**Kick-off memo: standard-size servo actuator**

We are to build a rotary servo actuator with its own position control. The customer supplies flap and gripper modules to a large appliance maker, and their contract is reopened every year. They need a drive that drops into their present frames and horns, at 20,000 a year, with no hand fitting.

**Performance**
- 2.5 N m for a few seconds at 7.4 V, also on a 25 mm horn, which puts 100 N sideways on the shaft's tip
- 0.8 N m steadily, enough for 3 kg on that horn
- 60° in 0.25 s or less, unloaded at 7.4 V
- Any angle over a full turn, no end stop, angle known at power-up
- Free play at the output of 1° at most

**Interfaces**
- Frame window 40.5 × 20.5 mm. The actuator enters from behind and its ears bear on the plate's rear face. M4 screws on 48 × 10 mm.
- Output axis on the centreline, 10 mm from the window's centre toward the lead end
- Horn: 25-tooth servo spline, 5.9 mm outside, M3 screw, 4 mm of engagement
- Supply from two lithium cells, 6.5 to 8.4 V, sized for 22 W at 7.4 V. Three-way 2.54 mm servo plug, supply in the middle, contacts good for 3 A.

**Room and mass**
- 18 mm in front of the plate's rear face, 30 mm behind it
- 60 mm long over the ears
- 90 g at most

**Environment**
Indoors, 0 to 40 °C, dusty. No hosing down.

**Our shop**
We are a small precision-mechanics works. Our gear hobs need free run-out beside the teeth, and none of them cuts the servo spline's form. Final assembly is one bench, so parts must locate themselves.

**Design reasoning**

## What 2.5 N m does inside a 20 mm case

The window leaves a case 40 × 20 mm. Two load cases size everything:

- **Peak:** 2.5 N m for seconds, with 100 N at the spline's tip.
- **Steady:** 0.8 N m for as long as the user likes.

A motor of 17 mm leaves 1.4 mm of wall beside its 17.2 mm seat. A coreless brushed motor of 17 × 15 mm gives 4.7 mN m/A, runs at 15,000 rpm on 7.4 V and stalls at 3 A. With gears at an estimated 77%, the peak needs 2.5 / (0.0118 × 0.77) = 275:1 at 2.5 A. In a room of 40 °C, winding, bridge and wires let just that through, 7.4 / (2.47 × 1.08 + 0.27) = 2.5 A, with nothing left for the winding's own heat. So the train is geared to 313:1, where 2.5 / (0.0047 × 313 × 0.77) = 2.21 A are enough.

## Folding 313:1 into 40 mm

Three stages would need 6.8:1 each. Even at module 0.3 with a 9-tooth pinion, that means a 61-tooth wheel with a pitch diameter of 18.3 mm, too wide for the 18 mm between the case's walls. Four stages fit: 9:51, 13:51 and 13:51 at module 0.3, then 12:43 at module 0.4, together 313:1. With nine teeth, the motor pinion keeps 0.37 mm of bronze between its bore and the tooth roots. The output turns at 15,000 / 313 = 48 rpm, or 288°/s.

In a row, the four centre distances add up to 39.2 mm before any wheel's radius is counted. So the train folds back and forth. With x from the case's middle toward the lead, the motor is at −10, the first and third clusters share an axle at −1, the second turns at −10.6 above the motor, and the output is at 10.

| Choice | Taken | Rejected, and why |
|---|---|---|
| Stages | four | three: a wheel of 18.3 mm or more |
| Case split | three layers with a deck | two halves split lengthwise: cuts through both bearing seats and the motor's seat |
| Case metal | aluminium, an estimated 35 g | zinc: about 86 g for the case alone, of 90 g allowed |
| Angle sensing | magnet on the output | potentiometer: end stops and a wearing track; sensor on the motor: cannot tell which of 313 turns it is in |
| Cluster support | fixed 2 mm pins | 1.5 mm pins: 2.4 times the bending stress |

## The last mesh

The output wheel is 17.68 mm over its teeth in an 18 mm room, which leaves 1 mm of case wall each side. It carries 2.5 / 0.0086 = 291 N at its pitch circle, or 309 N along the line of action.

Over 4.8 mm of face, with flank radii of 0.82 and 2.94 mm, the contact pressure is about 1,900 MPa at the peak. Pressure goes with the root of torque, so steady use sees about 1,080 MPa. That asks for hardened steel on both sides: the pinion at 60 HRC, the wheel at 50 HRC.

Wheel, shaft and spline are one metal injection moulding in stainless 420, because no hob of ours cuts the spline. The mould also rounds the wheel's tooth roots to 0.2 mm. At the spline's root, 5.3 mm outside with the M3 thread inside, torsion is 16 × 2,500 × 5.3 / (π(5.3⁴ − 3⁴)) = 95 MPa.

## Clusters on standing pins

Our hobs cannot cut a pinion beside a larger wheel. Each cluster is therefore two pieces: the pinion's foot is turned down to stub teeth and pressed into a broached wheel.

The centre pin spans 10.9 mm between deck and top case. Taken as freely supported, with the final mesh's 309 N and the third wheel's 103 N as point loads, it bends with 740 N mm / 0.785 mm³ = 940 MPa. A pin at 60 HRC, with a tensile strength of over 2,000 MPa, stands that. Its blind holes hold the ends, which should bring the stress down to an estimated 520 MPa, still to be tested. A 1.5 mm pin would see over 2,200 MPa.

The first wheel is a cup that hangs down to the motor pinion. The boss of the centre pin rises inside it and keeps the free length short.

## Two bearings for a horn's side load

The bearings' middles are 18.05 mm apart, and the spline's tip is 8.7 mm beyond the upper one. With horn and gear forces in their worst directions:

- **Upper, 6 × 13 × 5:** 148 + 220 = 368 N, against a static rating of 440 N.
- **Lower, 4 × 9 × 4:** 48 + 89 = 137 N, against 225 N.

The 6 mm bore also lets the 5.9 mm spline through, so the top case comes off over it. The shaft slides in both inner rings with 0.1 mm of end play.

A 3 × 2 mm magnet sits in a holder under the shaft. At 3.8 mm the holder passes the lower bearing, so the output lifts out with its zero intact. A 14-bit chip reads it across 1 mm, in steps of 0.022°.

## Case, heat and dust

The middle case has a deck: gears above, motor and board below. The board lies under the output beside the motor, where the chip faces the magnet. The motor sits in metal because, once hot, it turns 2.21² × 3.08 Ω = 15 W into heat at the peak.

A 17.95 mm spigot centres the top case on the output, and a dowel sets its angle. The upper bearing is rubber-sealed. The closed case squeezes the lead's boot by 0.4 mm.

## Pieces at 20,000 a year

| Piece | Material | Process | What it asks of the shape |
|---|---|---|---|
| Top, middle, cover | aluminium A380 | die-cast, painted; seats of top and middle machined, the cover only drilled | draft inside, 2.5° in the deep bay; 0.3 mm of stock on machined faces |
| Output shaft | stainless 420 | metal injection moulded, hardened, journals ground | wheel cored to a 2.2 mm web |
| Motor pinion, first pinion | phosphor bronze | turned, hobbed | open ends for the hob |
| First and second wheel | 42CrMo4 | turned, broached, hobbed | through sockets |
| Third wheel, second and third pinion | 16MnCr5 | turned, hobbed, case-hardened; wheel broached, pinions reamed | bores stay as hardened |
| Magnet holder | brass C360 | turned | round throughout |
| Control board | FR4 | etched, placed, soldered | two screws into bosses |
| Lead boot | TPE | injection moulded | one slide for the lead |

Bought: motor, two bearings, pins, magnet, angle chip, plugs, motor socket, lead and screws.

## Wiring

A flat lead of three round cores runs from the plug through the boot into the board. Two short wires pass under the motor's rear edge, in a hollow of the cover, to its tags. An H-bridge drives the motor, and a comparator chops the current at 2.4 A. That is inside the contacts' 3 A and holds the upper bearing's load to 368 × 2.4 / 2.21 = 400 N; 2.8 A would put 466 N on it, over its rating of 440 N. If the gears reach 85% instead of the estimated 77%, 2.4 A would put 441 N on it, also over the rating, so the trip must be set from the measured efficiency.

The model doesn't yet have the bridge and the controller on the board, nor the firmware for the position loop and the overload cut-out.

## Building and opening it

1. Press the lower bearing, both pins and the dowel into the deck.
2. Insert the motor with its pinion from below and screw it from above.
3. Stack the first, second and third clusters, then the output with its magnet.
4. Lower the top case, with its bearing, over spline and pins.
5. Turn over with the top held on. Fit the board with its soldered lead, the motor plug and the boot.
6. Close the cover with four M2 × 28 screws that reach through to the top case.

For service the top lifts off and the gears come out by hand. The same four screws hold cover and top, so whoever opens the cover must keep the top closed.

## Check against the brief

| Target | Verdict |
|---|---|
| 2.5 N m at 7.4 V | To be tested. 2.21 A are needed, and they flow until the winding reaches 7.4 / 2.21 − 0.27 = 3.08 Ω. That is 1.25 times its cold 2.47 Ω, or 62 K above a room of 20 °C. From 40 °C it leaves 42 K for the winding's own heat, which 15 W may use up within seconds. The winding's heat capacity is still to be had from the motor's maker; if the peak fades too soon, a motor of lower resistance is needed. |
| 100 N at the tip | Met with a margin of 1.2 at the upper bearing, provided it is bought to a static rating of 440 N; makers' ratings for this size differ |
| 3 kg on 25 mm | 0.74 N m of 0.8; 1.2 W in the winding. Temperature, flank life and brush life to be tested. |
| 60° in 0.25 s | 0.21 s at full speed, which leaves 0.04 s to start and stop. To be tested. |
| Full turn, angle at power-up | Met: no stop in the train, and the 14-bit chip reads the output's own magnet over 360° |
| 1° of play | Teeth give 0.36°; with play on the pins an estimated 0.5°. To be tested. |
| Window, screws, axis, horn | Met: case 40 × 20 mm in 40.5 × 20.5 mm, 4.5 mm holes on 48 × 10 mm, axis at 10 mm, 25 teeth of 5.9 mm with M3, 4.8 mm of free spline for 4 mm |
| Plug, 22 W, 3 A | Met: supply in the middle, 2.4 × 7.4 = 17.8 W |
| 18 / 30 / 60 mm | Met: 15.8, 27.2 and 54 mm |
| 90 g | Estimated 75 to 80 g without the lead; to be weighed |
| 0 to 40 °C, dust | To be tested: the peak at 40 °C, where a warm winding cuts the motor's current, and dust, as the seams close metal on metal with no gasket |

There is no holding brake, so a load can drive the output back when power is off: a flap can fall on a hand, a gripper can drop its 3 kg. The drive must not go into such modules until a counterweight or spring balances the flap, and a spring on the gripper's jaws holds the load alone. Their room in the present frames, and the torque to open those jaws, are still to be checked. The model lacks the counterweight and the springs.

Open weak spots: at 6.5 V a motor that starts at 40 °C gets only 2.2 A, with nothing left for its own heat, so the peak soon drops below 2.5 N m; the customer has yet to say whether that will do. The hardened bores are too small for us to grind, so their play depends on how they come out of hardening. The reamers' size must be settled on hardened samples before release, or clusters may need fitting by hand.

design.py (build123d, millimetres) builds the pieces and their assembly, and ends with product, the parts list, where each made piece names the folder of its shop programs. Its other words: bodies: what moves as one, the first standing still; joins: how the copies of a body hold; joints: a tree, each at 0 in the pose drawn; couples: gears, screws, belts and cables; cables: drawn only; order: each copy with the way it comes from, and how far; show: about six seconds of the product at work; stands: false if it is held, hung or bolted down; mounted: what a wall, door or bench holds; yearly: how many are made in a year; spec: the ratings, loads, sizes and flows of such a product; drives: what moves each axis; tools: tool points with their payload. Part 1 of 2:

FILE: design.py
"""Standard-size servo actuator: die-cast and machined aluminium case, coreless motor, four spur stages on fixed axles, magnetic angle sensor."""

import math
from collections import namedtuple

from build123d import *


# Heights are measured from the underside of the ears, x from the middle of the case toward the lead.

# Case
CASE_L = 40
CASE_W = 20  # standard servo width
CORNER_R = 1
TOP_H = 11.5
MIDDLE_H = 22
COVER_H = 2.5
EDGE = 0.25  # chamfer on outer edges
SEAM_EDGE = 0.1  # chamfer at the seams
LEAD_IN = 0.3  # chamfer on seats and spigots
SLOPE_L, SLOPE_H = 5.4, 4.1
EARS_L = 54
EAR_T = 2.7
EAR_PITCH = (48, 10)  # standard servo mounting pattern
EAR_HOLE = 4.5
EAR_SLOT = 2.5
EAR_SHARP = 1.7  # the ears' chamfers end this far from the walls
OUTPUT_X = 10
PAD_H = 1.6
PAD_W = 14
PAD_X = -11  # corners of the pad's end
PAD_END_R = 16
BOSS_D = 15
BOSS_BLEND = 8
PAD_TOP = TOP_H + PAD_H
CROWN_D, CROWN_H = 12, 0.6  # low ring on the boss, round the spline
CROWN_TOP = PAD_TOP + CROWN_H

# The three cases are die castings. The walls of top and middle are skimmed square, and only seams and seats are machined inside.
PAD_DRAFT = 4  # on pad and crown
COVER_DRAFT = 2  # on the cover's edge
COVER_EDGE = 0.15  # its chamfer is smaller by what the draft takes, to leave a wall beside the sunk screws
EAR_DRAFT = 5  # the ears' holes and slots widen upward
ROOM_DRAFT, BAY_DRAFT, HOLLOW_DRAFT = 4, 2.5, 8  # in the gears' rooms, the deep bay and the shallow cover
CAST_STOCK = 0.3  # on faces that are machined
CAST_R, CREASE_R = 0.8, 1.2  # at the foot of cored walls, and where two of them meet

# Gears: module, teeth, profile shift, and backlash off each tooth
Gear = namedtuple("Gear", "module teeth shift backlash")
PRESSURE_ANGLE = 20
MOTOR_PINION, WHEEL_1 = Gear(0.3, 9, 0.45, 0.02), Gear(0.3, 51, -0.45, 0.02)
PINION_1, WHEEL_2 = Gear(0.3, 13, 0.45, 0.015), Gear(0.3, 51, -0.45, 0.02)
PINION_2, WHEEL_3 = PINION_1, WHEEL_2
PINION_3, OUTPUT_WHEEL = Gear(0.4, 12, 0.4, 0.01), Gear(0.4, 43, -0.4, 0.03)
GEAR_EDGE = 0.1
TOOTH_PRESS = 0.02  # interference of toothed press fits
GLUE_PLAY = 0.02  # in seats that take retaining compound


def tip_d(gear):
    return gear.module * (gear.teeth + 2 + 2 * gear.shift)


def centres(a, b):
    return a.module * (a.teeth + b.teeth) / 2


CENTRE_AXLE_X = OUTPUT_X - centres(PINION_3, OUTPUT_WHEEL)
END_AXLE_X = CENTRE_AXLE_X - centres(PINION_2, WHEEL_3)
MOTOR_X = CENTRE_AXLE_X - centres(MOTOR_PINION, WHEEL_1)

# Gear clusters: a pinion's foot is turned down to stub teeth, which are pressed into the broached wheel
# width and length: of wheel and teeth; collar and above: the plain part over the teeth, which takes the thrust
# crest: the foot's diameter over the socket's; bore: as reamed. The bronze foot gives in its wheel, so it is pressed less and reamed wider.
Cluster = namedtuple("Cluster", "wheel width pinion length socket pilot collar above crest bore")
FIRST = Cluster(WHEEL_1, 1.2, PINION_1, 3, 4.2, 3.5, 3.3, 0.2, 0.01, 2.05)
SECOND = FIRST._replace(wheel=WHEEL_2, width=1.4, pinion=PINION_2, length=4.1, crest=TOOTH_PRESS, bore=2.03)
THIRD = Cluster(WHEEL_3, 2.2, PINION_3, 7.3, 5, 4.2, 4, 0.25, SECOND.crest, SECOND.bore)
FIRST_RIM_L, FIRST_RIM_BORE = 2.3, 12  # the first wheel's rim hangs down to the motor pinion, round the boss of the centre axle
GEAR_GAP = 0.3  # between a wheel's face and the next
TIP_GAP = 0.2  # between a wheel and the case
END_PLAY = 0.05  # at each thrust face

# The clusters run greased on two fixed axles, hardened pins to ISO 8734, each shut in between two blind holes
PIN_D = 2  # of axles and dowel, m6
PIN_LEAD, PIN_LEAD_ANGLE, PIN_END_R = 0.35, 15, 0.15
PIN_SLIP = 2.02  # the top case comes off the pins
PIN_EDGE = 0.1
REAM_STOCK, REAM_SHORT = 0.1, 0.5  # a reamed blind hole keeps its drilled size at the floor; an axle stands on that step
PIN_ROOM = 0.6  # of hole beyond an axle's upper end
PINION_BORE_EDGE = 0.15

# Output: 25-tooth servo spline with an M3 hole for the horn's screw
SPLINE_TEETH, SPLINE_D, SPLINE_ROOT = 25, 5.9, 5.3  # gaps of 90 degrees
SPLINE_TOP = 18.5
SPLINE_EDGE = 0.3
HORN_THREAD, HORN_THREAD_L, HORN_HOLE_L = 3, 6, 8

# The output's bearings
UPPER_BEARING = (6, 13, 5)  # 686-2RS
UPPER_RINGS = (8.2, 10.8)  # inner ring's outside, outer ring's inside
LOWER_BEARING = (4, 9, 4)  # 684-ZZ
LOWER_RINGS = (5.6, 7.6)
BEARING_PRESS = 0.01  # seats N7
BEARING_SLIP = 0.01  # journals g6: with the top case off, the output lifts out by hand
BEARING_FLOAT = 0.1  # the output's end play between the inner rings
LIP_T = 0.8
LIP_HOLE = 6.4
LIP_RELIEF, LIP_RELIEF_D = 0.2, 11  # clears the inner ring and the seal
UPPER_BEARING_TOP = PAD_TOP - LIP_T

# Levels of the gear train, from the top down
CEILING = UPPER_BEARING_TOP - UPPER_BEARING[2]
OUTPUT_WHEEL_W = 4.8
OUTPUT_WHEEL_Z = CEILING - GEAR_GAP - OUTPUT_WHEEL_W
THIRD_Z = OUTPUT_WHEEL_Z - GEAR_GAP - THIRD.width
SECOND_Z = THIRD_Z - GEAR_GAP - SECOND.width
FIRST_Z = THIRD_Z - END_PLAY - FIRST.above - FIRST.length
HOOD_Z = SECOND_Z - END_PLAY  # the hood over the motor pinion carries the end axle
AXLE_BOSS_Z = FIRST_Z - END_PLAY
FIRST_FLOOR = FIRST_Z - FIRST_RIM_L - TIP_GAP
DECK_T = 1.2
MOTOR_Z = FIRST_FLOOR - DECK_T
LOWER_BEARING_TOP = FIRST_FLOOR - 0.2
LOWER_BEARING_Z = LOWER_BEARING_TOP - LOWER_BEARING[2]

# length: of the pin; lower and upper: the faces that its clusters run between; seat: the depth of the lower hole
Axle = namedtuple("Axle", "x length lower seat upper")
CENTRE_AXLE = Axle(CENTRE_AXLE_X, 16, AXLE_BOSS_Z, 3, CEILING)
END_AXLE = Axle(END_AXLE_X, 10, HOOD_Z, 1.8, SECOND_Z + SECOND.length + SECOND.above + END_PLAY)
AXLES = (CENTRE_AXLE, END_AXLE)

# The output shaft is one metal injection moulding with its wheel and its spline
SHOULDER_D = 7.4  # under the upper inner ring
SHANK_D, SHANK_R = 4.8, 0.5  # at the lower bearing, and its fillet under the web
WEB_T, RECESS_D = 2.2, 13.2  # the wheel is cored out from below
TOOTH_ROOT_R = 0.2  # moulded at the roots of the wheel's teeth
HORN_CORE_D, HORN_CORE_L = 2.4, 12
MOULD_DRAFT = 0.6  # on shank, recess and core; teeth and spline leave the mould straight
SPLINE_Z = UPPER_BEARING_TOP + LEAD_IN  # the teeth rise out of the journal's lead-in
SHAFT_Z = LOWER_BEARING_Z + BEARING_FLOAT

# Angle sensor; the magnet's holder passes through the lower bearing
HOLDER_D, HOLDER_L = 3.8, 2.6
PEG_D, PEG_L, PEG_HOLE_L = 2, 2.5, 3.2  # the holder's peg in the shaft's end
MAGNET_D, MAGNET_T = 3, 2
MAGNET_SEAT = 3.05
HOLDER_Z = SHAFT_Z - HOLDER_L
SENSOR_W, SENSOR_T = 3, 0.75  # QFN-16
AIR_GAP = 1

# Motor
MOTOR_D, MOTOR_L = 17, 15
MOTOR_PILOT_D, MOTOR_PILOT_H = 6, 1
MOTOR_SHAFT_D, MOTOR_SHAFT_L = 1.5, 2.7
MOTOR_PINION_PRESS = 0.02
MOTOR_SCREW_Y, MOTOR_SCREW_HOLE = 5.5, 1.9
MOTOR_SCREW_Z = MOTOR_Z + 2  # under the heads
MOTOR_THREAD_L = 3
MOTOR_TAG = (1.6, 0.8, 0.5)  # bent flat on the end cap
MOTOR_TAG_AT = (3, 3)  # from the motor's axis
MOTOR_PINION_L = 1.5
MOTOR_PINION_Z = MOTOR_Z + MOTOR_SHAFT_L - MOTOR_PINION_L
MOTOR_TIP_CUT = 0.04  # off the pinion's diameter, to leave its teeth a land

# Inside of the case
SCREW_PITCH = (35, 15)
CASE_SCREW = (2, 28, 3.5, 1.3)  # thread, length, head across and high: JIS B 1111 pan head
CASE_SCREW_HOLE = 2.2
CASE_SCREW_SINK, CASE_SCREW_SINK_H = 3.6, 1.4
CASE_THREAD_L, CASE_HOLE_L = 5.7, 7
SMALL_SCREW = (1.6, 4, 3.2, 1.3)  # ISO 7045
SMALL_SCREW_HOLE = 1.8
BOARD_THREAD_L, BOARD_HOLE_L = 3.7, 4.8
OUTPUT_ROOM_D, ROOM_EDGE = 18, 0.2
ROOF = TOP_H - 1.8  # over the gears' room in the top case
SLOPE_T = 1.8
TOP_ROOM_D = 15.4  # about each axle, at the height of the ceiling, as are the next three
BEARING_RING_D, CENTRE_RIB_W, END_BOSS_D = 16, 4, 4.6
SPOT_FACE_D = 10  # on the centre rib
END_ROOM_D, SHANK_ROOM_D = 15.8, 14  # on their floors in the middle case
HOOD_D, AXLE_BOSS_D = 6.8, 5
SCREW_FACE_D = 4  # under the motor screws' heads
WELL_D, WELL_TOP = 4.4, MOTOR_Z + MOTOR_SHAFT_L + GEAR_GAP  # for the motor pinion, under the hood; it is machined with the motor's seat
PILOT_SEAT_H = 1.6
SPIGOT_H = 1.5
SPIGOT_PLAY = 0.05  # spigots, seats and pin holes are masked for painting
DOWEL_L = 6  # ISO 2338; it clocks the top case about the spigot
DOWEL_AT = (-5.8, 8.4)
DOWEL_HOLE_L = 3.5
BAY_W = 17  # at the board's seat, as are the bosses in it
BAY_CEILING = MOTOR_Z - CAST_STOCK
MOTOR_SEAT_D = 17.2
BEARING_BOSS_D, BEARING_BOSS_Z = 11.6, LOWER_BEARING_Z - 0.9
BOARD_T = 1
BOARD_Z = HOLDER_Z - AIR_GAP - SENSOR_T - BOARD_T
BOARD_SEAT = BOARD_Z + BOARD_T
BOARD_W = 16.6
BOARD_X = -0.4  # its edge toward the motor
BOARD_SCREW = (5.8, 6.1)
BOARD_BOSS_D = 3.6
COVER_FLOOR = 1.2
HOLLOW_W = 14.4
MOTOR_RECESS = 0.5
RIM_W, RIM_H = 17.4, 0.8  # 0.13 of play a side in the bay's mouth, with room for the paint
RIM_X = -4.5  # the rim ends short of the motor

# Lead and its boot
CORE_D = 1.7
CORE_WEB = 0.8  # where two cores meet
BOOT_H = 3.6
BOOT_W = 8.4
BOOT_NECK_W = 7.3
BOOT_SQUEEZE = 0.4  # the closed case presses the neck onto the lead
NOTCH_W, NOTCH_H = BOOT_NECK_W - BOOT_SQUEEZE, BOOT_H - BOOT_SQUEEZE
BOOT_R = 0.6
BOOT_COLLAR_L = 1.3
BOOT_L = 5.4  # outside the wall
BOOT_ROOT, BOOT_TIP = (7.4, 3.1), (7, 2.9)  # the tail's width and height
BOOT_WALL = 1.2  # the case's wall in the boot's groove
BOOT_FLANGE_L = 1
BOOT_ROOM = (10, 4)  # the flange's pocket in the case, wide and long
LEAD_Z = -MIDDLE_H + BOOT_H / 2
LEAD_PAD_X, LEAD_PAD_PITCH, LEAD_HOLE = 13.2, 2.1, 1.1
PLUG = (14, 7.9, 2.6)  # three-way servo plug
PLUG_PITCH = 2.54
SOCKET = (4.5, 4.2, 1.55)  # Pico-EZmate, two ways
SOCKET_X = 7.6
MOTOR_PLUG = (3.4, 2.8, 1.15)
PLUG_GRIP = 0.04
MOTOR_WIRE_D, MOTOR_WIRE_PITCH = 0.8, 1.2

DRILL_POINT = 118
UP = (Align.CENTER, Align.CENTER, Align.MIN)
DOWN = (Align.CENTER, Align.CENTER, Align.MAX)
PITCH = {1.6: 0.35, 2: 0.4, 3: 0.5}


# Sketches and features that several pieces share

def teeth_outline(gear, tip, thinner=0, root=None):
    """Involute teeth up to the diameter tip; one tooth lies on +x."""
    pressure = math.radians(PRESSURE_ANGLE)
    pitch_r = gear.module * gear.teeth / 2
    base_r = pitch_r * math.cos(pressure)
    root_r = root / 2 if root else pitch_r - gear.module * (1.25 - gear.shift)
    tooth = gear.module * (math.pi / 2 + 2 * gear.shift * math.tan(pressure)) - gear.backlash - thinner

    def flank(r, middle, side):
        roll = math.acos(min(base_r / r, 1))
        half = tooth / 2 / pitch_r + math.tan(pressure) - pressure - math.tan(roll) + roll
        return r * math.cos(middle + side * half), r * math.sin(middle + side * half)

    step = 2 * math.pi / gear.teeth
    radii = (root_r, (root_r + tip / 2) / 2, tip / 2)
    edges = []
    for k in range(gear.teeth):
        rising = [flank(r, k * step, -1) for r in radii]
        falling = [flank(r, k * step, 1) for r in reversed(radii)]
        crest = (tip / 2 * math.cos(k * step), tip / 2 * math.sin(k * step))
        edges += [Edge.make_three_point_arc(*rising), Edge.make_three_point_arc(rising[-1], crest, falling[0]),
                  Edge.make_three_point_arc(*falling), Edge.make_line(falling[-1], flank(root_r, (k + 1) * step, -1))]
    return Face(Wire(edges))


def tooth_gaps(gear, radius=0):
    """What the hob takes out of a blank, or the mould keeps free; radius: at the roots of moulded teeth, which no hob rounds."""
    tip = tip_d(gear) + 0.02
    teeth = teeth_outline(gear, tip)
    if radius:
        teeth = teeth.fillet_2d(radius, teeth.vertices().sort_by_distance((0, 0, 0))[:2 * gear.teeth])
    return Face(Wire.make_circle(tip / 2 + 1), [teeth.outer_wire()])


def socket_outline(cluster):
    """The broached hole that takes a pinion's stub teeth with a press fit."""
    return teeth_outline(cluster.pinion, cluster.socket, TOOTH_PRESS, cluster.pilot)


def spline_gaps():
    """The spline's V gaps; a tooth lies on +x."""
    deep = (SPLINE_D - SPLINE_ROOT) / 2 + 0.05
    with BuildSketch() as gaps:
        with PolarLocations(SPLINE_ROOT / 2, SPLINE_TEETH, 180 / SPLINE_TEETH):
            Polygon((0, 0), (deep, -deep), (deep, deep), align=None)
    return gaps.sketch


def corners(sketch):
    """The vertices at which an outline turns sharply."""
    sharp = []
    for vertex in sketch.vertices():
        ways = [edge.tangent_at(Vector(vertex)) for edge in sketch.edges() if vertex in edge.vertices()]
        if ways[0].cross(ways[-1]).length > 0.01:
            sharp.append(vertex)
    return sharp


def disc(d, x):
    return Face(Wire.make_circle(d / 2, Plane((x, 0, 0))))


def bay_outline(width):
    """The room for motor and board: round about the motor and about the output."""
    with BuildSketch() as bay:
        with Locations(((MOTOR_X + OUTPUT_X) / 2, 0)):
            SlotCenterToCenter(OUTPUT_X - MOTOR_X, width)
    return bay.face()


def upper_bay_outline(bearing_boss=False):
    """The bay above the board, less the two bosses that carry it; higher up, they run as ribs into the lower bearing's boss."""
    x, y = BOARD_SCREW
    with BuildSketch() as bay:
        add(bay_outline(BAY_W))
        with Locations((x, y + BOARD_BOSS_D / 2), (x, -y - BOARD_BOSS_D / 2)):
            SlotCenterToCenter(BOARD_BOSS_D, BOARD_BOSS_D, rotation=90, mode=Mode.SUBTRACT)
        if bearing_boss:
            with Locations((OUTPUT_X, 0)):
                Circle(BEARING_BOSS_D / 2, mode=Mode.SUBTRACT)
            with Locations((x, 0)):
                Rectangle(BOARD_BOSS_D, BAY_W, mode=Mode.SUBTRACT)
        fillet(corners(bay), CREASE_R)
    return bay.sketch


def top_room_outline(ribs=False):
    """The clusters' room in the top case, round the end axle's boss; above the ceiling, less the bearing's ring and the centre axle's rib."""
    with BuildSketch() as room:
        with Locations((CENTRE_AXLE_X, 0), (END_AXLE_X, 0)):
            Circle(TOP_ROOM_D / 2)
        with Locations((END_AXLE_X, 0)):
            Circle(END_BOSS_D / 2, mode=Mode.SUBTRACT)
        if ribs:
            with Locations((OUTPUT_X, 0)):
                Circle(BEARING_RING_D / 2, mode=Mode.SUBTRACT)
            SlotCenterPoint(((CENTRE_AXLE_X + OUTPUT_X) / 2, 0), (OUTPUT_X, 0), CENTRE_RIB_W, mode=Mode.SUBTRACT)
        fillet(corners(room), CREASE_R)
    return room.sketch


def ear_openings():
    """The four mounting holes, each slotted to its ear's end."""
    with BuildSketch() as openings:
        with GridLocations(*EAR_PITCH, 2, 2):
            Circle(EAR_HOLE / 2)
        with GridLocations(EARS_L, EAR_PITCH[1], 2, 2):
            Rectangle(EARS_L - EAR_PITCH[0], EAR_SLOT)
    return openings.sketch


def notch_outline():
    """The notch for the boot's neck, and the pocket for its flange."""
    with BuildSketch() as notch:
        with Locations((CASE_L / 2, 0)):
            Rectangle(BOOT_ROOM[1], NOTCH_W)
        with Locations((CASE_L / 2 - BOOT_WALL, 0)):
            RectangleRounded(BOOT_ROOM[1], BOOT_ROOM[0], CAST_R, align=(Align.MAX, Align.CENTER))
    return notch.sketch


def pad_outline():
    """The raised pad with the boss round the output."""
    end_centre = PAD_X + math.sqrt(PAD_END_R**2 - (PAD_W / 2) ** 2)
    with BuildSketch() as pad:
        with Locations((OUTPUT_X, 0)):
            Rectangle(CASE_L, PAD_W, align=(Align.MAX, Align.CENTER))
        with Locations((end_centre, 0)):
            Circle(PAD_END_R, mode=Mode.INTERSECT)
        with Locations((OUTPUT_X, 0)):
            Circle(BOSS_D / 2)
        fillet(pad.vertices().filter_by_position(Axis.X, 0, OUTPUT_X), BOSS_BLEND)
    return pad.face()


def lead_outline():
    """The three cores of the flat lead."""
    with BuildSketch() as lead:
        Rectangle(2 * CORE_D, CORE_WEB)
        with GridLocations(CORE_D, 0, 3, 1):
            Circle(CORE_D / 2)
    return lead.face()


def turned(*points):
    """The half section of a round piece about z, from (diameter, z) corners."""
    return Face(Wire.make_polygon([(d / 2, 0, z) for d, z in points]))


def drafted(outline, narrow, wide, angle, radius=0, level=None):
    """A cast form between two heights, tapering toward narrow, where its edge has that radius; it has the outline at level, or else at narrow."""
    level, way = narrow if level is None else level, math.copysign(1, narrow - wide)
    forms = []
    for face in outline.faces():
        with BuildPart() as form:
            extrude(face.moved(Pos(0, 0, wide)), abs(narrow - wide), dir=(0, 0, way))
            draft(form.faces() - form.faces().filter_by(Plane.XY), Plane((0, 0, level), z_dir=(0, 0, way)), angle)
            if radius:
                fillet(form.edges().group_by(Axis.Z)[-1 if way > 0 else 0], radius)
        forms.append(form.part)
    return forms


def pin_hole(d, depth, way, place=(0, 0), angle=180):
    """A chamfered and reamed blind hole from place; way: 1 if it is drilled upward; angle: of the drill's point."""
    drill, reamed = round(d - REAM_STOCK, 1), depth - REAM_SHORT
    point = round(drill / 2 / math.tan(math.radians(angle / 2)), 3)
    section = ((0, 0), (d + 2 * PIN_EDGE, 0), (d, PIN_EDGE), (d, reamed), (drill, reamed), (drill, depth), (0, depth + point))
    return Solid.revolve(turned(*((across, way * z) for across, z in section)), 360, Axis.Z).moved(Location(place))


def tapped_hole(thread, length, depth, x=0, y=0, z=0, way=1):
    """A thread of that length in a deeper core hole."""
    core = thread - PITCH[thread]
    point = core / 2 / math.tan(math.radians(DRILL_POINT / 2))
    section = turned((0, 0), (thread, 0), (thread, way * length), (core, way * length), (core, way * depth), (0, way * (depth + point)))
    return Solid.revolve(section, 360, Axis.Z).moved(Location((x, y, z)))


def mouth(d, x, z, way, size=LEAD_IN):
    """The lead-in of a bore that runs from z upward (way 1) or downward (way -1)."""
    section = turned((0, 0), (d + 2 * size, 0), (d, way * size), (0, way * size))
    return Solid.revolve(section, 360, Axis.Z).moved(Location((x, 0, z)))


def grid(pitch):
    return [(i * pitch[0] / 2, j * pitch[1] / 2) for i, j in ((1, 1), (-1, 1), (-1, -1), (1, -1))]


def axle_top(axle):
    """The height of an axle's upper end, whose lead-in meets the clusters and the top case."""
    return axle.lower - axle.seat + REAM_SHORT + axle.length


def upper_seat(axle):
    """The depth of an axle's hole in the top case."""
    return axle_top(axle) + PIN_ROOM - axle.upper


def room_d(gear):
    return round(tip_d(gear) + 2 * TIP_GAP, 1)


# Case

def slope_plane(inward=0):
    """On the slope's lower edge, or that far inside it; x runs across the case, y up the slope."""
    slope = math.atan2(SLOPE_H, SLOPE_L)
    return Plane((-CASE_L / 2, 0, TOP_H - SLOPE_H), x_dir=(0, -1, 0), z_dir=(-math.sin(slope), 0, math.cos(slope))).offset(-inward)


def slope_cut():
    """What the slope, chamfered along both sides, takes off the top case."""
    plane, side, deep, lead = slope_plane(), CASE_W / 2 - EDGE, 1.5, 3
    with BuildPart() as cut:
        with BuildSketch(Plane(plane.origin, x_dir=(0, 1, 0), z_dir=plane.y_dir).offset(-lead)):
            Polygon((-side - deep, -deep), (-side, 0), (side, 0), (side + deep, -deep), (side + deep, SLOPE_H), (-side - deep, SLOPE_H), align=None)
        extrude(amount=SLOPE_L + SLOPE_H + lead)
    return cut.part


def pad():
    """The raised pad and its crown, as cast."""
    with BuildPart() as raised:
        for outline, foot, top in ((pad_outline(), TOP_H, PAD_TOP), (disc(CROWN_D, OUTPUT_X), PAD_TOP, CROWN_TOP)):
            add(drafted(outline, top, foot, PAD_DRAFT))
            chamfer(raised.edges().group_by(Axis.Z)[-1], EDGE)
    return raised.part


def top_rooms(stock=0):
    """What the core leaves in the top case: the clusters' room, and the relief and hole of the lip; stock: left on seam and boss."""
    with BuildPart() as rooms:
        add(drafted(top_room_outline(ribs=True), ROOF, -stock, ROOM_DRAFT, CAST_R, CEILING))
        add(drafted(top_room_outline(), CEILING - CAST_STOCK, -stock, ROOM_DRAFT, level=CEILING))
        with Locations((END_AXLE_X, 0, -stock)):
            Cylinder(END_BOSS_D / 2, END_AXLE.upper, align=UP)
        split(bisect_by=slope_plane(SLOPE_T), keep=Keep.BOTTOM)
        add(drafted(disc(LIP_RELIEF_D, OUTPUT_X), UPPER_BEARING_TOP + LIP_RELIEF, CEILING, ROOM_DRAFT))
        add(drafted(disc(LIP_HOLE, OUTPUT_X), CROWN_TOP, UPPER_BEARING_TOP, ROOM_DRAFT))
    return rooms.part


def make_top_case():
    with BuildPart() as top:
        # ears
        with BuildSketch():
            RectangleRounded(EARS_L, CASE_W, CORNER_R)
        extrude(amount=EAR_T)
        chamfer(top.edges().filter_by(Plane.XY), EDGE)
        Box(CASE_L + 2 * EAR_SHARP, CASE_W, EAR_T, align=UP)
        add(drafted(ear_openings(), 0, EAR_T, EAR_DRAFT), mode=Mode.SUBTRACT)
        # gear housing, pad and slope
        with BuildSketch():
            RectangleRounded(CASE_L, CASE_W, CORNER_R)
        extrude(amount=TOP_H)
        chamfer(top.edges().group_by(Axis.Z)[-1], EDGE)
        add(pad())
        add(slope_cut(), mode=Mode.SUBTRACT)
        # cored rooms
        add(top_rooms(), mode=Mode.SUBTRACT)
        # room for the output wheel, which is the spigot's register, and the seat of the upper bearing
        with Locations((OUTPUT_X, 0)):
            Cylinder(OUTPUT_ROOM_D / 2, CEILING, align=UP, mode=Mode.SUBTRACT)
            Cylinder((UPPER_BEARING[1] - BEARING_PRESS) / 2, UPPER_BEARING_TOP, align=UP, mode=Mode.SUBTRACT)
        add(mouth(OUTPUT_ROOM_D, OUTPUT_X, 0, 1, ROOM_EDGE), mode=Mode.SUBTRACT)
        add(mouth(UPPER_BEARING[1] - BEARING_PRESS, OUTPUT_X, CEILING, 1), mode=Mode.SUBTRACT)
        # thrust face and holes of the axles, the dowel's hole, and the threads of the case screws
        with Locations((CENTRE_AXLE_X, 0, CEILING)):
            Cylinder(SPOT_FACE_D / 2, CAST_STOCK, align=DOWN, mode=Mode.SUBTRACT)
        add([pin_hole(PIN_SLIP, upper_seat(axle), 1, (axle.x, 0, axle.upper)) for axle in AXLES], mode=Mode.SUBTRACT)
        add(pin_hole(PIN_SLIP, DOWEL_HOLE_L, 1, DOWEL_AT), mode=Mode.SUBTRACT)
        add([tapped_hole(CASE_SCREW[0], CASE_THREAD_L, CASE_HOLE_L, x, y) for x, y in grid(SCREW_PITCH)], mode=Mode.SUBTRACT)
    return top.part


def deck_rooms(stock=0):
    """What the die leaves in the middle case from above: the second wheel's room round the hood, and the room round the output's shank."""
    with BuildPart() as rooms:
        add(drafted(disc(END_ROOM_D, END_AXLE_X) - disc(HOOD_D, MOTOR_X), MOTOR_SCREW_Z + CAST_STOCK, SPIGOT_H, ROOM_DRAFT, CAST_R))
        with Locations((MOTOR_X, 0, HOOD_Z + stock)):
            Cylinder(HOOD_D / 2, SPIGOT_H - HOOD_Z - stock, align=UP)
        add(drafted(disc(SHANK_ROOM_D, OUTPUT_X), FIRST_FLOOR, SPIGOT_H, ROOM_DRAFT, CAST_R))
        add(drafted(disc(LOWER_RINGS[1], OUTPUT_X), BEARING_BOSS_Z, FIRST_FLOOR, ROOM_DRAFT))
    return rooms.part


def bay_rooms(stock=0):
    """What the core leaves in it from below: the bay in three depths, the motor pinion's well, and the boot's notch."""
    lower_seam = -MIDDLE_H - stock
    with BuildPart() as rooms:
        add(drafted(upper_bay_outline(bearing_boss=True), BAY_CEILING, lower_seam, BAY_DRAFT, CAST_R, BOARD_SEAT))
        add(drafted(upper_bay_outline(), BEARING_BOSS_Z, lower_seam, BAY_DRAFT, level=BOARD_SEAT))
        add(drafted(bay_outline(BAY_W), BOARD_SEAT, lower_seam, BAY_DRAFT))
        add(drafted(disc(WELL_D - 2 * CAST_STOCK, MOTOR_X), WELL_TOP - CAST_STOCK, BAY_CEILING, ROOM_DRAFT))
        add(drafted(notch_outline(), NOTCH_H - MIDDLE_H, lower_seam, ROOM_DRAFT))
    return rooms.part


def make_middle_case():
    with BuildPart() as middle:
        with BuildSketch():
            RectangleRounded(CASE_L, CASE_W, CORNER_R)
        extrude(amount=-MIDDLE_H)
        chamfer(middle.edges().filter_by(Plane.XY), SEAM_EDGE)
        # spigot that centres the top case on the output
        with Locations((OUTPUT_X, 0)):
            Cylinder((OUTPUT_ROOM_D - SPIGOT_PLAY) / 2, SPIGOT_H, align=UP)
        chamfer(middle.edges().group_by(Axis.Z)[-1], LEAD_IN)
        # cored rooms
        add(deck_rooms(), mode=Mode.SUBTRACT)
        add(bay_rooms(), mode=Mode.SUBTRACT)
        # room for the first and third wheel, round the centre axle's boss
        with Locations((CENTRE_AXLE_X, 0, FIRST_FLOOR)):
            Cylinder(room_d(WHEEL_3) / 2, SPIGOT_H - FIRST_FLOOR, align=UP, mode=Mode.SUBTRACT)
            Cylinder(AXLE_BOSS_D / 2, AXLE_BOSS_Z - FIRST_FLOOR, align=UP)
        # seat of the lower bearing
        with Locations((OUTPUT_X, 0, FIRST_FLOOR)):
            Cylinder((LOWER_BEARING[1] - BEARING_PRESS) / 2, FIRST_FLOOR - LOWER_BEARING_Z, align=DOWN, mode=Mode.SUBTRACT)
        add(mouth(LOWER_BEARING[1] - BEARING_PRESS, OUTPUT_X, FIRST_FLOOR, -1), mode=Mode.SUBTRACT)
        # seats of the motor's can and pilot, the well of its pinion, and its screws
        with Locations((MOTOR_X, 0, MOTOR_Z)):
            Cylinder(MOTOR_SEAT_D / 2, MOTOR_L, align=DOWN, mode=Mode.SUBTRACT)
            Cylinder(MOTOR_PILOT_D / 2, PILOT_SEAT_H, align=UP, mode=Mode.SUBTRACT)
            Cylinder(WELL_D / 2, WELL_TOP - MOTOR_Z, align=UP, mode=Mode.SUBTRACT)
        with Locations((MOTOR_X, MOTOR_SCREW_Y), (MOTOR_X, -MOTOR_SCREW_Y)):
            CounterBoreHole(MOTOR_SCREW_HOLE / 2, SCREW_FACE_D / 2, -MOTOR_SCREW_Z, -MOTOR_Z)
        add(mouth(MOTOR_PILOT_D, MOTOR_X, MOTOR_Z, 1), mode=Mode.SUBTRACT)
        # holes of axles, dowel and screws
        add([pin_hole(PIN_D, axle.seat, -1, (axle.x, 0, axle.lower)) for axle in AXLES], mode=Mode.SUBTRACT)
        add(pin_hole(PIN_D, DOWEL_HOLE_L, -1, DOWEL_AT), mode=Mode.SUBTRACT)
        add([tapped_hole(SMALL_SCREW[0], BOARD_THREAD_L, BOARD_HOLE_L, BOARD_SCREW[0], side * BOARD_SCREW[1], BOARD_SEAT) for side in (1, -1)], mode=Mode.SUBTRACT)
        with GridLocations(*SCREW_PITCH, 2, 2):
            Hole(CASE_SCREW_HOLE / 2, MIDDLE_H)
    return middle.part


def cover_plate():
    """Its outer face lies on z = 0."""
    with BuildSketch() as outline:
        RectangleRounded(CASE_L, CASE_W, CORNER_R)
    with BuildPart() as plate:
        add(drafted(outline.sketch, 0, COVER_H, COVER_DRAFT, level=COVER_H))
        chamfer(plate.edges().group_by(Axis.Z)[0], COVER_EDGE)
    return plate.part


def cover_casting():
    rim_top = COVER_H + RIM_H
    with BuildSketch() as rim:
        add(bay_outline(RIM_W))
        split(bisect_by=Plane.YZ.offset(RIM_X), keep=Keep.TOP)
        with Locations((CASE_L / 2, 0)):
            Rectangle(2 * (CASE_L / 2 - OUTPUT_X), BOOT_ROOM[0], mode=Mode.SUBTRACT)
    with BuildPart() as cover:
        add(cover_plate())
        # rim that enters the middle case and ends short of boot and motor
        add(drafted(rim.sketch, rim_top, COVER_H, HOLLOW_DRAFT, level=COVER_H))
        chamfer(cover.edges().group_by(Axis.Z)[-1], LEAD_IN)
        # hollow, and the recess for the motor's end
        add(drafted(bay_outline(HOLLOW_W), COVER_FLOOR, rim_top, HOLLOW_DRAFT, CAST_R), mode=Mode.SUBTRACT)
        add(drafted(disc(MOTOR_SEAT_D, MOTOR_X), COVER_H - MOTOR_RECESS, rim_top, HOLLOW_DRAFT), mode=Mode.SUBTRACT)
    return cover.part


def make_bottom_cover():
    with BuildPart() as cover:
        add(cover_casting())
        # sunk screw holes
        with Locations(-Plane.XY):
            with GridLocations(*SCREW_PITCH, 2, 2):
                CounterBoreHole(CASE_SCREW_HOLE / 2, CASE_SCREW_SINK / 2, CASE_SCREW_SINK_H)
    return cover.part


def make_boot():
    """Along x, with the case's outer face at x = 0."""
    flange_x = -BOOT_WALL - BOOT_FLANGE_L
    with BuildPart() as boot:
        for x, length in ((flange_x, BOOT_FLANGE_L), (0, BOOT_COLLAR_L)):
            with BuildSketch(Plane.YZ.offset(x)):
                RectangleRounded(BOOT_W, BOOT_H, BOOT_R)
            extrude(amount=length)
        Box(BOOT_WALL, BOOT_NECK_W, BOOT_H, align=(Align.MAX, Align.CENTER, Align.CENTER))
        for x, size in ((BOOT_COLLAR_L, BOOT_ROOT), (BOOT_L, BOOT_TIP)):
            with BuildSketch(Plane.YZ.offset(x)):
                RectangleRounded(*size, BOOT_R)
        loft(ruled=True)
        fillet(boot.edges().group_by(Axis.X)[-1], 0.3)
        with BuildSketch(Plane.YZ.offset(flange_x)):
            add(lead_outline())
        extrude(amount=BOOT_L - flange_x, mode=Mode.SUBTRACT)
    return boot.part


# Gear train; each piece stands on z = 0, and its ground diameters are drawn as finished

def wheel_section(cluster, rim=0):
    """rim: how far it hangs down under the web."""
    tip, top, e = tip_d(cluster.wheel), rim + cluster.width, GEAR_EDGE
    return [(tip - 2 * e, 0), (tip, e), (tip, top - e), (tip - 2 * e, top)]


def pinion_section(cluster, stock=0):
    """Foot, tooth blank and collar; stock: left on the foot's diameter for grinding."""
    tip, stub, top, e = tip_d(cluster.pinion), cluster.socket + cluster.crest, cluster.length + cluster.above, GEAR_EDGE
    return [(stub - 4 * e, 0), (stub + stock, 2 * e + stock / 2), (stub + stock, cluster.width), (tip, cluster.width), (tip, cluster.length - e),
            (tip - 2 * e, cluster.length), (cluster.collar, cluster.length), (cluster.collar, top - e / 2), (cluster.collar - e, top)]


def motor_pinion_section():
    tip, e = tip_d(MOTOR_PINION) - MOTOR_TIP_CUT, GEAR_EDGE
    return [(tip - 2 * e, 0), (tip, e), (tip, MOTOR_PINION_L - 2 * e), (tip - 4 * e, MOTOR_PINION_L)]


def shaft_section(stock=0):
    """Lower journal, shank, cored wheel, shoulder, upper journal and spline; stock: left on the journals' free ends, which then have draft."""
    lower, upper = (bearing[0] - BEARING_SLIP + stock for bearing in (LOWER_BEARING, UPPER_BEARING))
    tip, c, e, flare = tip_d(OUTPUT_WHEEL), LEAD_IN + stock / 2, GEAR_EDGE, 2 * math.tan(math.radians(MOULD_DRAFT))
    shank, wheel, shoulder, spline, top = (z - SHAFT_Z for z in (LOWER_BEARING_TOP, OUTPUT_WHEEL_Z, CEILING - BEARING_FLOAT, SPLINE_Z, SPLINE_TOP))
    face = wheel + OUTPUT_WHEEL_W
    web, taper = face - WEB_T, flare if stock else 0
    return [(lower - 2 * c, 0), (lower, c), (lower + taper * (shank - c), shank), (SHANK_D, shank), (SHANK_D + flare * (web - shank), web),
            (RECESS_D - flare * (web - wheel), web), (RECESS_D, wheel), (tip, wheel), (tip, face - e), (tip - 2 * e, face), (SHOULDER_D, face),
            (SHOULDER_D, shoulder), (upper + taper * UPPER_BEARING[2], shoulder), (upper, spline - c), (SPLINE_ROOT, spline), (SPLINE_ROOT, top)]


def blank(outside, bore=0, lead_in=0):
    """The half section of a turned blank, with its bore chamfered at both ends."""
    top = outside[-1][1]
    inside = [(bore + 2 * lead_in, top), (bore, top - lead_in), (bore, lead_in), (bore + 2 * lead_in, 0)] if lead_in else [(bore, top), (bore, 0)]
    return turned(*outside, *inside)


def cluster_wheel(cluster, rim=0):
    with BuildPart() as wheel:
        revolve(blank(wheel_section(cluster, rim)), Axis.Z)
        if rim:
            Cylinder(FIRST_RIM_BORE / 2, rim, align=UP, mode=Mode.SUBTRACT)
        extrude(tooth_gaps(cluster.wheel), rim + cluster.width, dir=(0, 0, 1), mode=Mode.SUBTRACT)
        extrude(socket_outline(cluster), rim + cluster.width, dir=(0, 0, 1), mode=Mode.SUBTRACT)
    return wheel.part


def cluster_pinion(cluster):
    with BuildPart() as pinion:
        revolve(blank(pinion_section(cluster), cluster.bore, PINION_BORE_EDGE), Axis.Z)
        extrude(tooth_gaps(cluster.pinion), cluster.length, dir=(0, 0, 1), mode=Mode.SUBTRACT)
    return pinion.part


def make_first_wheel():
    return cluster_wheel(FIRST, FIRST_RIM_L)


def make_first_pinion():
    return cluster_pinion(FIRST)


def make_second_wheel():
    return cluster_wheel(SECOND)


def make_second_pinion():
    return cluster_pinion(SECOND)


def make_third_wheel():
    return cluster_wheel(THIRD)


def make_third_pinion():
    return cluster_pinion(THIRD)


def make_motor_pinion():
    with BuildPart() as pinion:
        revolve(blank(motor_pinion_section()), Axis.Z)
        Hole((MOTOR_SHAFT_D - MOTOR_PINION_PRESS) / 2)
        add(mouth(MOTOR_SHAFT_D - MOTOR_PINION_PRESS, 0, 0, 1, GEAR_EDGE), mode=Mode.SUBTRACT)
        extrude(tooth_gaps(MOTOR_PINION), MOTOR_PINION_L, dir=(0, 0, 1), mode=Mode.SUBTRACT)
    return pinion.part


def shaft_moulding(stock=0):
    """The output shaft without its holes."""
    foot, top = UPPER_BEARING_TOP - SHAFT_Z, SPLINE_TOP - SHAFT_Z
    wheel = OUTPUT_WHEEL_Z - SHAFT_Z
    with BuildPart() as spline:
        revolve(turned((0, foot), (SPLINE_D, foot), (SPLINE_D, top - SPLINE_EDGE), (SPLINE_D - 2 * SPLINE_EDGE, top), (0, top)), Axis.Z)
        extrude(spline_gaps(), top, dir=(0, 0, 1), mode=Mode.SUBTRACT)
    with BuildPart() as shaft:
        revolve(blank(shaft_section(stock)), Axis.Z)
        web = wheel + OUTPUT_WHEEL_W - WEB_T
        fillet(shaft.edges().filter_by(GeomType.CIRCLE).filter_by_position(Axis.Z, web - 0.01, web + 0.01), SHANK_R)
        with BuildSketch(Plane.XY.offset(wheel)):
            add(tooth_gaps(OUTPUT_WHEEL, TOOTH_ROOT_R))
        extrude(amount=OUTPUT_WHEEL_W, mode=Mode.SUBTRACT)
        add(spline.part)
    return shaft.part


def horn_core():
    """The moulded hole that the horn's thread is tapped in; it runs on into the wheel's hub."""
    top = SPLINE_TOP - SHAFT_Z
    return drafted(disc(HORN_CORE_D, 0), top - HORN_CORE_L, top, MOULD_DRAFT, level=top)[0]


def make_output_shaft():
    length = SPLINE_TOP - SHAFT_Z
    with BuildPart() as shaft:
        add(shaft_moulding())
        add(horn_core(), mode=Mode.SUBTRACT)
        add([tapped_hole(HORN_THREAD, HORN_THREAD_L, HORN_HOLE_L, z=length, way=-1), mouth(HORN_THREAD, 0, length, -1, GEAR_EDGE)], mode=Mode.SUBTRACT)
        add(pin_hole(PEG_D, PEG_HOLE_L, 1, angle=DRILL_POINT), mode=Mode.SUBTRACT)
    return shaft.part


def holder_section():
    peg, top, e = PEG_D - GLUE_PLAY, HOLDER_L + PEG_L, GEAR_EDGE
    return [(HOLDER_D - 2 * e, 0), (HOLDER_D, e), (HOLDER_D, HOLDER_L - e), (HOLDER_D - 2 * e, HOLDER_L), (peg, HOLDER_L), (peg, top - LEAD_IN),
            (peg - 2 * LEAD_IN, top)]


def make_magnet_holder():
    with BuildPart() as holder:
        revolve(blank(holder_section()), Axis.Z)
        Cylinder(MAGNET_SEAT / 2, MAGNET_T, align=UP, mode=Mode.SUBTRACT)
        add(mouth(MAGNET_SEAT, 0, 0, 1, GEAR_EDGE), mode=Mode.SUBTRACT)
    return holder.part


# Board

def board_outline():
    with BuildSketch() as outline:
        add(bay_outline(BOARD_W))
        split(bisect_by=Plane.YZ.offset(BOARD_X), keep=Keep.TOP)
        fillet(outline.vertices().group_by(Axis.X)[0], CORNER_R)
    return outline.face()


def make_control_board():
    with BuildPart() as board:
        extrude(board_outline(), BOARD_T, dir=(0, 0, 1))
        with Locations((BOARD_SCREW[0], 0)):
            with GridLocations(0, 2 * BOARD_SCREW[1], 1, 2):
                Hole(SMALL_SCREW_HOLE / 2)
        with Locations((LEAD_PAD_X, 0)):
            with GridLocations(0, LEAD_PAD_PITCH, 1, 3):
                Hole(LEAD_HOLE / 2)
    return board.part


# Bought parts

def make_motor_stator():
    """Its face lies on z = 0."""
    with BuildPart() as can:
        Cylinder(MOTOR_D / 2, MOTOR_L, align=DOWN)
        chamfer(can.edges().filter_by(GeomType.CIRCLE), 0.4)
        Cylinder((MOTOR_PILOT_D - 0.02) / 2, MOTOR_PILOT_H, align=UP)
        Hole(MOTOR_SHAFT_D / 2 + 0.03)  # open at the rear, where an anvil backs the shaft up
        with GridLocations(0, 2 * MOTOR_SCREW_Y, 1, 2):
            Hole(SMALL_SCREW[0] / 2, MOTOR_THREAD_L)
        with Locations((MOTOR_TAG_AT[0], 0, -MOTOR_L)):
            with GridLocations(0, 2 * MOTOR_TAG_AT[1], 1, 2):
                Box(*MOTOR_TAG, align=DOWN)
    return can.part


def make_motor_rotor():
    with BuildPart() as shaft:
        Cylinder(MOTOR_SHAFT_D / 2, MOTOR_L - 1.5, align=DOWN)
        Cylinder(MOTOR_SHAFT_D / 2, MOTOR_SHAFT_L, align=UP)
        chamfer(shaft.edges().group_by(Axis.Z)[-1], GEAR_EDGE)
    return shaft.part


def bearing_ring(inside, outside, width):
    with BuildPart() as ring:
        Cylinder(outside / 2, width, align=UP)
        Hole(inside / 2)
        chamfer(ring.edges().filter_by(GeomType.CIRCLE), 0.15)
    return ring.part


def bearing_outer(bearing, rings):
    """The outer ring, with the balls and shields drawn as one band."""
    with BuildPart() as ring:
        add(bearing_ring(rings[1], bearing[1], bearing[2]))
        with BuildSketch(Plane.XY.offset(0.3)):
            Circle(rings[1] / 2)
            Circle(rings[0] / 2 + 0.05, mode=Mode.SUBTRACT)
        extrude(amount=bearing[2] - 0.6)
    return ring.part


def make_upper_bearing_inner():
    return bearing_ring(UPPER_BEARING[0], UPPER_RINGS[0], UPPER_BEARING[2])


def make_upper_bearing_outer():
    return bearing_outer(UPPER_BEARING, UPPER_RINGS)


def make_lower_bearing_inner():
    return bearing_ring(LOWER_BEARING[0], LOWER_RINGS[0], LOWER_BEARING[2])


def make_lower_bearing_outer():
    return bearing_outer(LOWER_BEARING, LOWER_RINGS)


def make_dowel():
    with BuildPart() as pin:
        Cylinder(PIN_D / 2, DOWEL_L, align=UP)
        chamfer(pin.edges().filter_by(GeomType.CIRCLE), 0.25)
    return pin.part


def axle_pin(axle):
    """Its lead-in stands on z = 0."""
    with BuildPart() as pin:
        lead = PIN_D - 2 * PIN_LEAD * math.tan(math.radians(PIN_LEAD_ANGLE))
        revolve(blank([(lead, 0), (PIN_D, PIN_LEAD), (PIN_D, axle.length)]), Axis.Z)
        fillet(pin.edges().group_by(Axis.Z)[-1], PIN_END_R)
    return pin.part


def make_centre_axle():
    return axle_pin(CENTRE_AXLE)


def make_end_axle():
    return axle_pin(END_AXLE)


def make_magnet():
    with BuildPart() as magnet:
        Cylinder(MAGNET_D / 2, MAGNET_T, align=UP)
        chamfer(magnet.edges().filter_by(GeomType.CIRCLE), 0.15)
    return magnet.part


def pan_screw(thread, length, head_d, head_h):
    with BuildPart() as screw:
        Cylinder(head_d / 2, head_h, align=UP)
        fillet(screw.edges().group_by(Axis.Z)[-1], head_h / 2)
        Cylinder(thread / 2, length, align=DOWN)
        chamfer(screw.edges().group_by(Axis.Z)[0], PITCH[thread] / 2)
        with Locations((0, 0, head_h)):
            Box(thread, thread / 4, 0.7 * head_h, align=DOWN, mode=Mode.SUBTRACT)
            Box(thread / 4, thread, 0.7 * head_h, align=DOWN, mode=Mode.SUBTRACT)
    return screw.part


def make_case_screw():
    return pan_screw(*CASE_SCREW)


def make_small_screw():
    return pan_screw(*SMALL_SCREW)


def make_angle_sensor():
    with BuildPart() as chip:
        Box(SENSOR_W, SENSOR_W, SENSOR_T, align=UP)
    return chip.part


def make_motor_socket():
    """It hangs under z = 0, open downward and toward -x."""
    with BuildPart() as socket:
        Box(*SOCKET, align=DOWN)
        with Locations((-SOCKET[0] / 2, 0, -SOCKET[2])):
            Box(*MOTOR_PLUG, align=(Align.MIN, Align.CENTER, Align.MIN), mode=Mode.SUBTRACT)
        with Locations((-SOCKET[0] / 2 + 1, MOTOR_PLUG[1] / 2, -SOCKET[2])):
            Box(0.8, 0.6, MOTOR_PLUG[2], align=UP, mode=Mode.SUBTRACT)  # keyway
    return socket.part


def make_motor_plug():
    with BuildPart() as plug:
        Box(MOTOR_PLUG[0], MOTOR_PLUG[1] + PLUG_GRIP, MOTOR_PLUG[2], align=(Align.MIN, Align.CENTER, Align.MIN))
        with Locations((1, MOTOR_PLUG[1] / 2)):
            Box(0.8, 0.6, MOTOR_PLUG[2], align=UP)  # key
    return plug.part


def make_servo_plug():
    """The lead enters at x = 0; two bevelled edges key it."""
    with BuildPart() as plug:
        Box(*PLUG, align=(Align.MIN, Align.CENTER, Align.CENTER))
        chamfer(plug.edges().filter_by(Axis.X).group_by(Axis.Z)[-1], 0.6)
        with BuildSketch(Plane.YZ.offset(PLUG[0])):
            with GridLocations(PLUG_PITCH, 0, 3, 1):
                Rectangle(1, 1)
        extrude(amount=-PLUG[0] / 2, mode=Mode.SUBTRACT)
    return plug.part



SERVO = Location((0, COVER_H + MIDDLE_H, CASE_W / 2), (-90, 0, 0))
AXIS = [0, 1, 0]
BACK = [0, -1, 0]


def at(x, y, z, turn=0, flip=False):
    return SERVO * Pos(x, y, z) * Rot(180 * flip, 0, turn)


def point(x, y, z):
    return [round(v, 3) for v in at(x, y, z).position]


def meshed(gear, turn, toward, other):
    """The turn at which the other gear meshes with this one; toward: 0 if it lies at +x, 180 if at -x."""
    return toward + 180 + (180 - (turn - toward) * gear.teeth) / other.teeth


THIRD_TURN = meshed(OUTPUT_WHEEL, 0, 180, PINION_3)
SECOND_TURN = meshed(WHEEL_3, THIRD_TURN, 180, PINION_2)
FIRST_TURN = meshed(WHEEL_2, SECOND_TURN, 0, PINION_1)
MOTOR_TURN = meshed(WHEEL_1, FIRST_TURN, 180, MOTOR_PINION)

LEAD_WAY = [((26, 4.3, 10), -4, 0, 0), ((33.5, 1.9, 9.4), -27, 10, 18), ((41, -2.4, 8), -30, 10, 34), ((48.3, -6.5, 6.6), -26, 10, 40),
            ((55.6, -9.7, 5.1), -19, 11, 42), ((63.3, -11.7, 3.7), -12, 9, 42), ((80, -13.8, 1.9), -2, 3, 72)]
PLUG_AT = (96, -14, PLUG[2] / 2)

def core(k):
    """One core of the lead, k = -1, 0 or 1: from its hole in the board through the boot to the plug."""
    through = [["case", point(LEAD_PAD_X, -k * LEAD_PAD_PITCH, BOARD_Z), BACK],
               ["case", point(CASE_L / 2 - BOOT_WALL - BOOT_FLANGE_L, -k * CORE_D, LEAD_Z), [1, 0, 0]],
               ["case", point(CASE_L / 2 + BOOT_L, -k * CORE_D, LEAD_Z), [1, 0, 0]]]
    for place, heading, fall, twist in LEAD_WAY[1:]:
        frame = Plane(Pos(place) * Rot(0, 0, heading) * Rot(0, fall, 0) * Rot(-twist, 0, 0))
        through.append(["case", [round(v, 2) for v in frame.origin + frame.z_dir * k * CORE_D], [round(v, 3) for v in frame.x_dir]])
    through.append(["case", [PLUG_AT[0], PLUG_AT[1] + k * PLUG_PITCH, PLUG_AT[2]], [1, 0, 0]])
    return {"d": CORE_D, "finish": "black rubber", "through": through}


def motor_wire(side):
    """From the plug on the board, round the motor's rear edge, to a tag."""
    plug_z, tag_z = BOARD_Z - SOCKET[2] + MOTOR_PLUG[2] / 2, MOTOR_Z - MOTOR_L - MOTOR_WIRE_D / 2
    way = [(SOCKET_X - SOCKET[0] / 2, MOTOR_WIRE_PITCH / 2, plug_z), (MOTOR_X + MOTOR_D / 2, MOTOR_WIRE_PITCH, tag_z),
           (MOTOR_X + MOTOR_TAG_AT[0] + MOTOR_TAG[0] / 2, MOTOR_TAG_AT[1], tag_z)]
    return {"d": MOTOR_WIRE_D, "finish": "red plastic" if side > 0 else "black plastic", "through": [["case", point(x, side * y, z), [-1, 0, 0]] for x, y, z in way]}


if __name__ == "__main__":
    case_screw, small_screw = make_case_screw(), make_small_screw()
    cover_z = -MIDDLE_H - COVER_H
    assembly = Compound(children=[
        at(0, 0, 0) * make_middle_case(),  # Middle case-1
        at(0, 0, 0) * make_top_case(),  # Top case-1
        at(*DOWEL_AT, -DOWEL_L / 2) * make_dowel(),  # Dowel-1
        at(0, 0, cover_z) * make_bottom_cover(),  # Bottom cover-1
        *[at(x, y, cover_z + CASE_SCREW_SINK_H, flip=True) * case_screw for x, y in grid(SCREW_PITCH)],  # Case screw
        at(CASE_L / 2, 0, LEAD_Z) * make_boot(),  # Lead boot-1
        at(MOTOR_X, 0, MOTOR_Z) * make_motor_stator(),  # Motor stator-1
        at(MOTOR_X, 0, MOTOR_Z, MOTOR_TURN) * make_motor_rotor(),  # Motor rotor-1
        *[at(MOTOR_X, side * MOTOR_SCREW_Y, MOTOR_SCREW_Z) * small_screw for side in (1, -1)],  # Motor screw
        at(MOTOR_X, 0, MOTOR_PINION_Z, MOTOR_TURN) * make_motor_pinion(),  # Motor pinion-1
        at(CENTRE_AXLE_X, 0, axle_top(CENTRE_AXLE), flip=True) * make_centre_axle(),  # Centre axle-1
        at(END_AXLE_X, 0, axle_top(END_AXLE), flip=True) * make_end_axle(),  # End axle-1
        at(CENTRE_AXLE_X, 0, FIRST_Z - FIRST_RIM_L, FIRST_TURN) * make_first_wheel(),  # First wheel-1
        at(CENTRE_AXLE_X, 0, FIRST_Z, FIRST_TURN) * make_first_pinion(),  # First pinion-1
        at(END_AXLE_X, 0, SECOND_Z, SECOND_TURN) * make_second_wheel(),  # Second wheel-1
        at(END_AXLE_X, 0, SECOND_Z, SECOND_TURN) * make_second_pinion(),  # Second pinion-1
        at(CENTRE_AXLE_X, 0, THIRD_Z, THIRD_TURN) * make_third_wheel(),  # Third wheel-1
        at(CENTRE_AXLE_X, 0, THIRD_Z, THIRD_TURN) * make_third_pinion(),  # Third pinion-1
        at(OUTPUT_X, 0, SHAFT_Z) * make_output_shaft(),  # Output shaft-1
        at(OUTPUT_X, 0, CEILING) * make_upper_bearing_outer(),  # Upper bearing outer-1
        at(OUTPUT_X, 0, CEILING) * make_upper_bearing_inner(),  # Upper bearing inner-1
        at(OUTPUT_X, 0, LOWER_BEARING_Z) * make_lower_bearing_outer(),  # Lower bearing outer-1
        at(OUTPUT_X, 0, LOWER_BEARING_Z) * make_lower_bearing_inner(),  # Lower bearing inner-1
        at(OUTPUT_X, 0, HOLDER_Z) * make_magnet_holder(),  # Magnet holder-1
        at(OUTPUT_X, 0, HOLDER_Z) * make_magnet(),  # Encoder magnet-1
        at(0, 0, BOARD_Z) * make_control_board(),  # Control board-1
        at(OUTPUT_X, 0, BOARD_SEAT) * make_angle_sensor(),  # Angle sensor-1
        at(SOCKET_X, 0, BOARD_Z) * make_motor_socket(),  # Motor socket-1
        at(SOCKET_X - SOCKET[0] / 2, 0, BOARD_Z - SOCKET[2]) * make_motor_plug(),  # Motor plug-1
        *[at(BOARD_SCREW[0], side * BOARD_SCREW[1], BOARD_Z, flip=True) * small_screw for side in (1, -1)],  # Board screw
        Pos(PLUG_AT) * make_servo_plug(),  # Servo plug-1
    ])


def stage(follows, drive, pinion, wheel, between):
    return {"follows": follows, "drive": drive, "ratio": -wheel.teeth / pinion.teeth, "between": between}


def hinge(name, x, z, **more):
    return {"name": name, "type": "hinge", "on": "case", "moves": name, "at": point(x, 0, z), "axis": AXIS, **more}


def from_top(*copies, travel=30):
    return {"put": list(copies), "from": AXIS, "travel": travel}


def from_below(*copies, travel=30):
    return {"put": list(copies), "from": BACK, "travel": travel}


DIE_CAST = {"material": "aluminium A380", "finish": "#5b6078 matt paint"}  # die castings take paint in place of anodising
GEAR_STEEL = {"material": "alloy steel 42CrMo4", "finish": "steel"}
CASE_HARDENED = {"material": "case-hardening steel 16MnCr5", "finish": "steel"}
MOTOR = "coreless DC motor 1715, 7.4 V, 15000 rpm, 4.7 mNm/A, 3 A stalled"
BRONZE = {"material": "phosphor bronze", "finish": "bronze"}
PIN_STEEL = {"material": "hardened steel, 60 HRC", "finish": "ground steel"}
STAINLESS = {"material": "stainless steel", "finish": "steel"}

product = {
    "name": "Servo actuator, standard size, 2.5 N m",
    "yearly": 20000,
    "pieces": {
        "Middle case": {"folder": "middle_case", **DIE_CAST},
        "Top case": {"folder": "top_case", **DIE_CAST},
        "Bottom cover": {"folder": "bottom_cover", **DIE_CAST},
        "Lead boot": {"folder": "lead_boot", "material": "TPE", "finish": "#3c3f4c plastic"},
        "Motor pinion": {"folder": "motor_pinion", **BRONZE},
        "First wheel": {"folder": "first_wheel", **GEAR_STEEL},
        "First pinion": {"folder": "first_pinion", **BRONZE},
        "Second wheel": {"folder": "second_wheel", **GEAR_STEEL},
        "Second pinion": {"folder": "second_pinion", **CASE_HARDENED},
        "Third wheel": {"folder": "third_wheel", **CASE_HARDENED},
        "Third pinion": {"folder": "third_pinion", **CASE_HARDENED},
        "Output shaft": {"folder": "output_shaft", "material": "stainless steel 420", "finish": "stainless steel"},
        "Magnet holder": {"folder": "magnet_holder", "material": "brass C360", "finish": "brass"},
        "Control board": {"folder": "control_board", "material": "FR4", "finish": "green plastic"},
        "Motor stator": {"bought": MOTOR, "material": "steel, nickel plated", "finish": "nickel", "grams": 15.5,
                         "threads": [{"male": False, "d": SMALL_SCREW[0], "pitch": PITCH[SMALL_SCREW[0]], "from": [0, y, 0], "to": [0, y, -MOTOR_THREAD_L]} for y in (MOTOR_SCREW_Y, -MOTOR_SCREW_Y)]},
        "Motor rotor": {"bought": MOTOR, **STAINLESS, "grams": 0.25},
        "Upper bearing outer": {"bought": "BEARING 686"},
        "Upper bearing inner": {"bought": "BEARING 686"},
        "Lower bearing outer": {"bought": "BEARING 684"},
        "Lower bearing inner": {"bought": "BEARING 684"},
        "Dowel": {"bought": "ISO2338 2x6"},
        "Centre axle": {"bought": "hardened dowel pin 2 m6 x 16, steel, ISO 8734", **PIN_STEEL, "grams": 0.39},
        "End axle": {"bought": "hardened dowel pin 2 m6 x 10, steel, ISO 8734", **PIN_STEEL, "grams": 0.25},
        "Encoder magnet": {"bought": "neodymium disc magnet 3 x 2, N35, magnetised across its diameter", "material": "NdFeB", "finish": "nickel", "grams": 0.11},
        "Angle sensor": {"bought": "magnetic angle encoder chip MT6701QT, 14 bit, 3.3 V", "material": "epoxy", "finish": "black plastic", "grams": 0.03},
        "Motor socket": {"bought": "board socket Pico-EZmate, 2 ways, 3 A", "material": "LCP", "finish": "black plastic", "grams": 0.05},
        "Motor plug": {"bought": "keyed plug Pico-EZmate, 2 ways, 3 A", "material": "PA66", "finish": "white plastic", "grams": 0.03},
        "Servo plug": {"bought": "keyed servo plug, 3 ways, 2.54 mm, 3 A, on a flat lead of 20 AWG", "material": "PA66", "finish": "black plastic", "grams": 0.6},
        "Case screw": {"bought": "pan head screw JIS B 1111 M2 x 28, cross recess", **STAINLESS, "grams": 0.65,
                       "threads": [{"male": True, "d": CASE_SCREW[0], "pitch": PITCH[CASE_SCREW[0]], "from": [0, 0, 0], "to": [0, 0, -CASE_SCREW[1]]}]},
        "Motor screw": {"bought": "ISO7045 M1.6x4"},
        "Board screw": {"bought": "ISO7045 M1.6x4"},
    },
    "bodies": {
        "case": ["Middle case-1"],
        "output": ["Output shaft-1", "Upper bearing inner-1", "Lower bearing inner-1", "Magnet holder-1", "Encoder magnet-1"],
        "third gear": ["Third wheel-1", "Third pinion-1"],
        "second gear": ["Second wheel-1", "Second pinion-1"],
        "first gear": ["First wheel-1", "First pinion-1"],
        "rotor": ["Motor rotor-1", "Motor pinion-1"],
    },
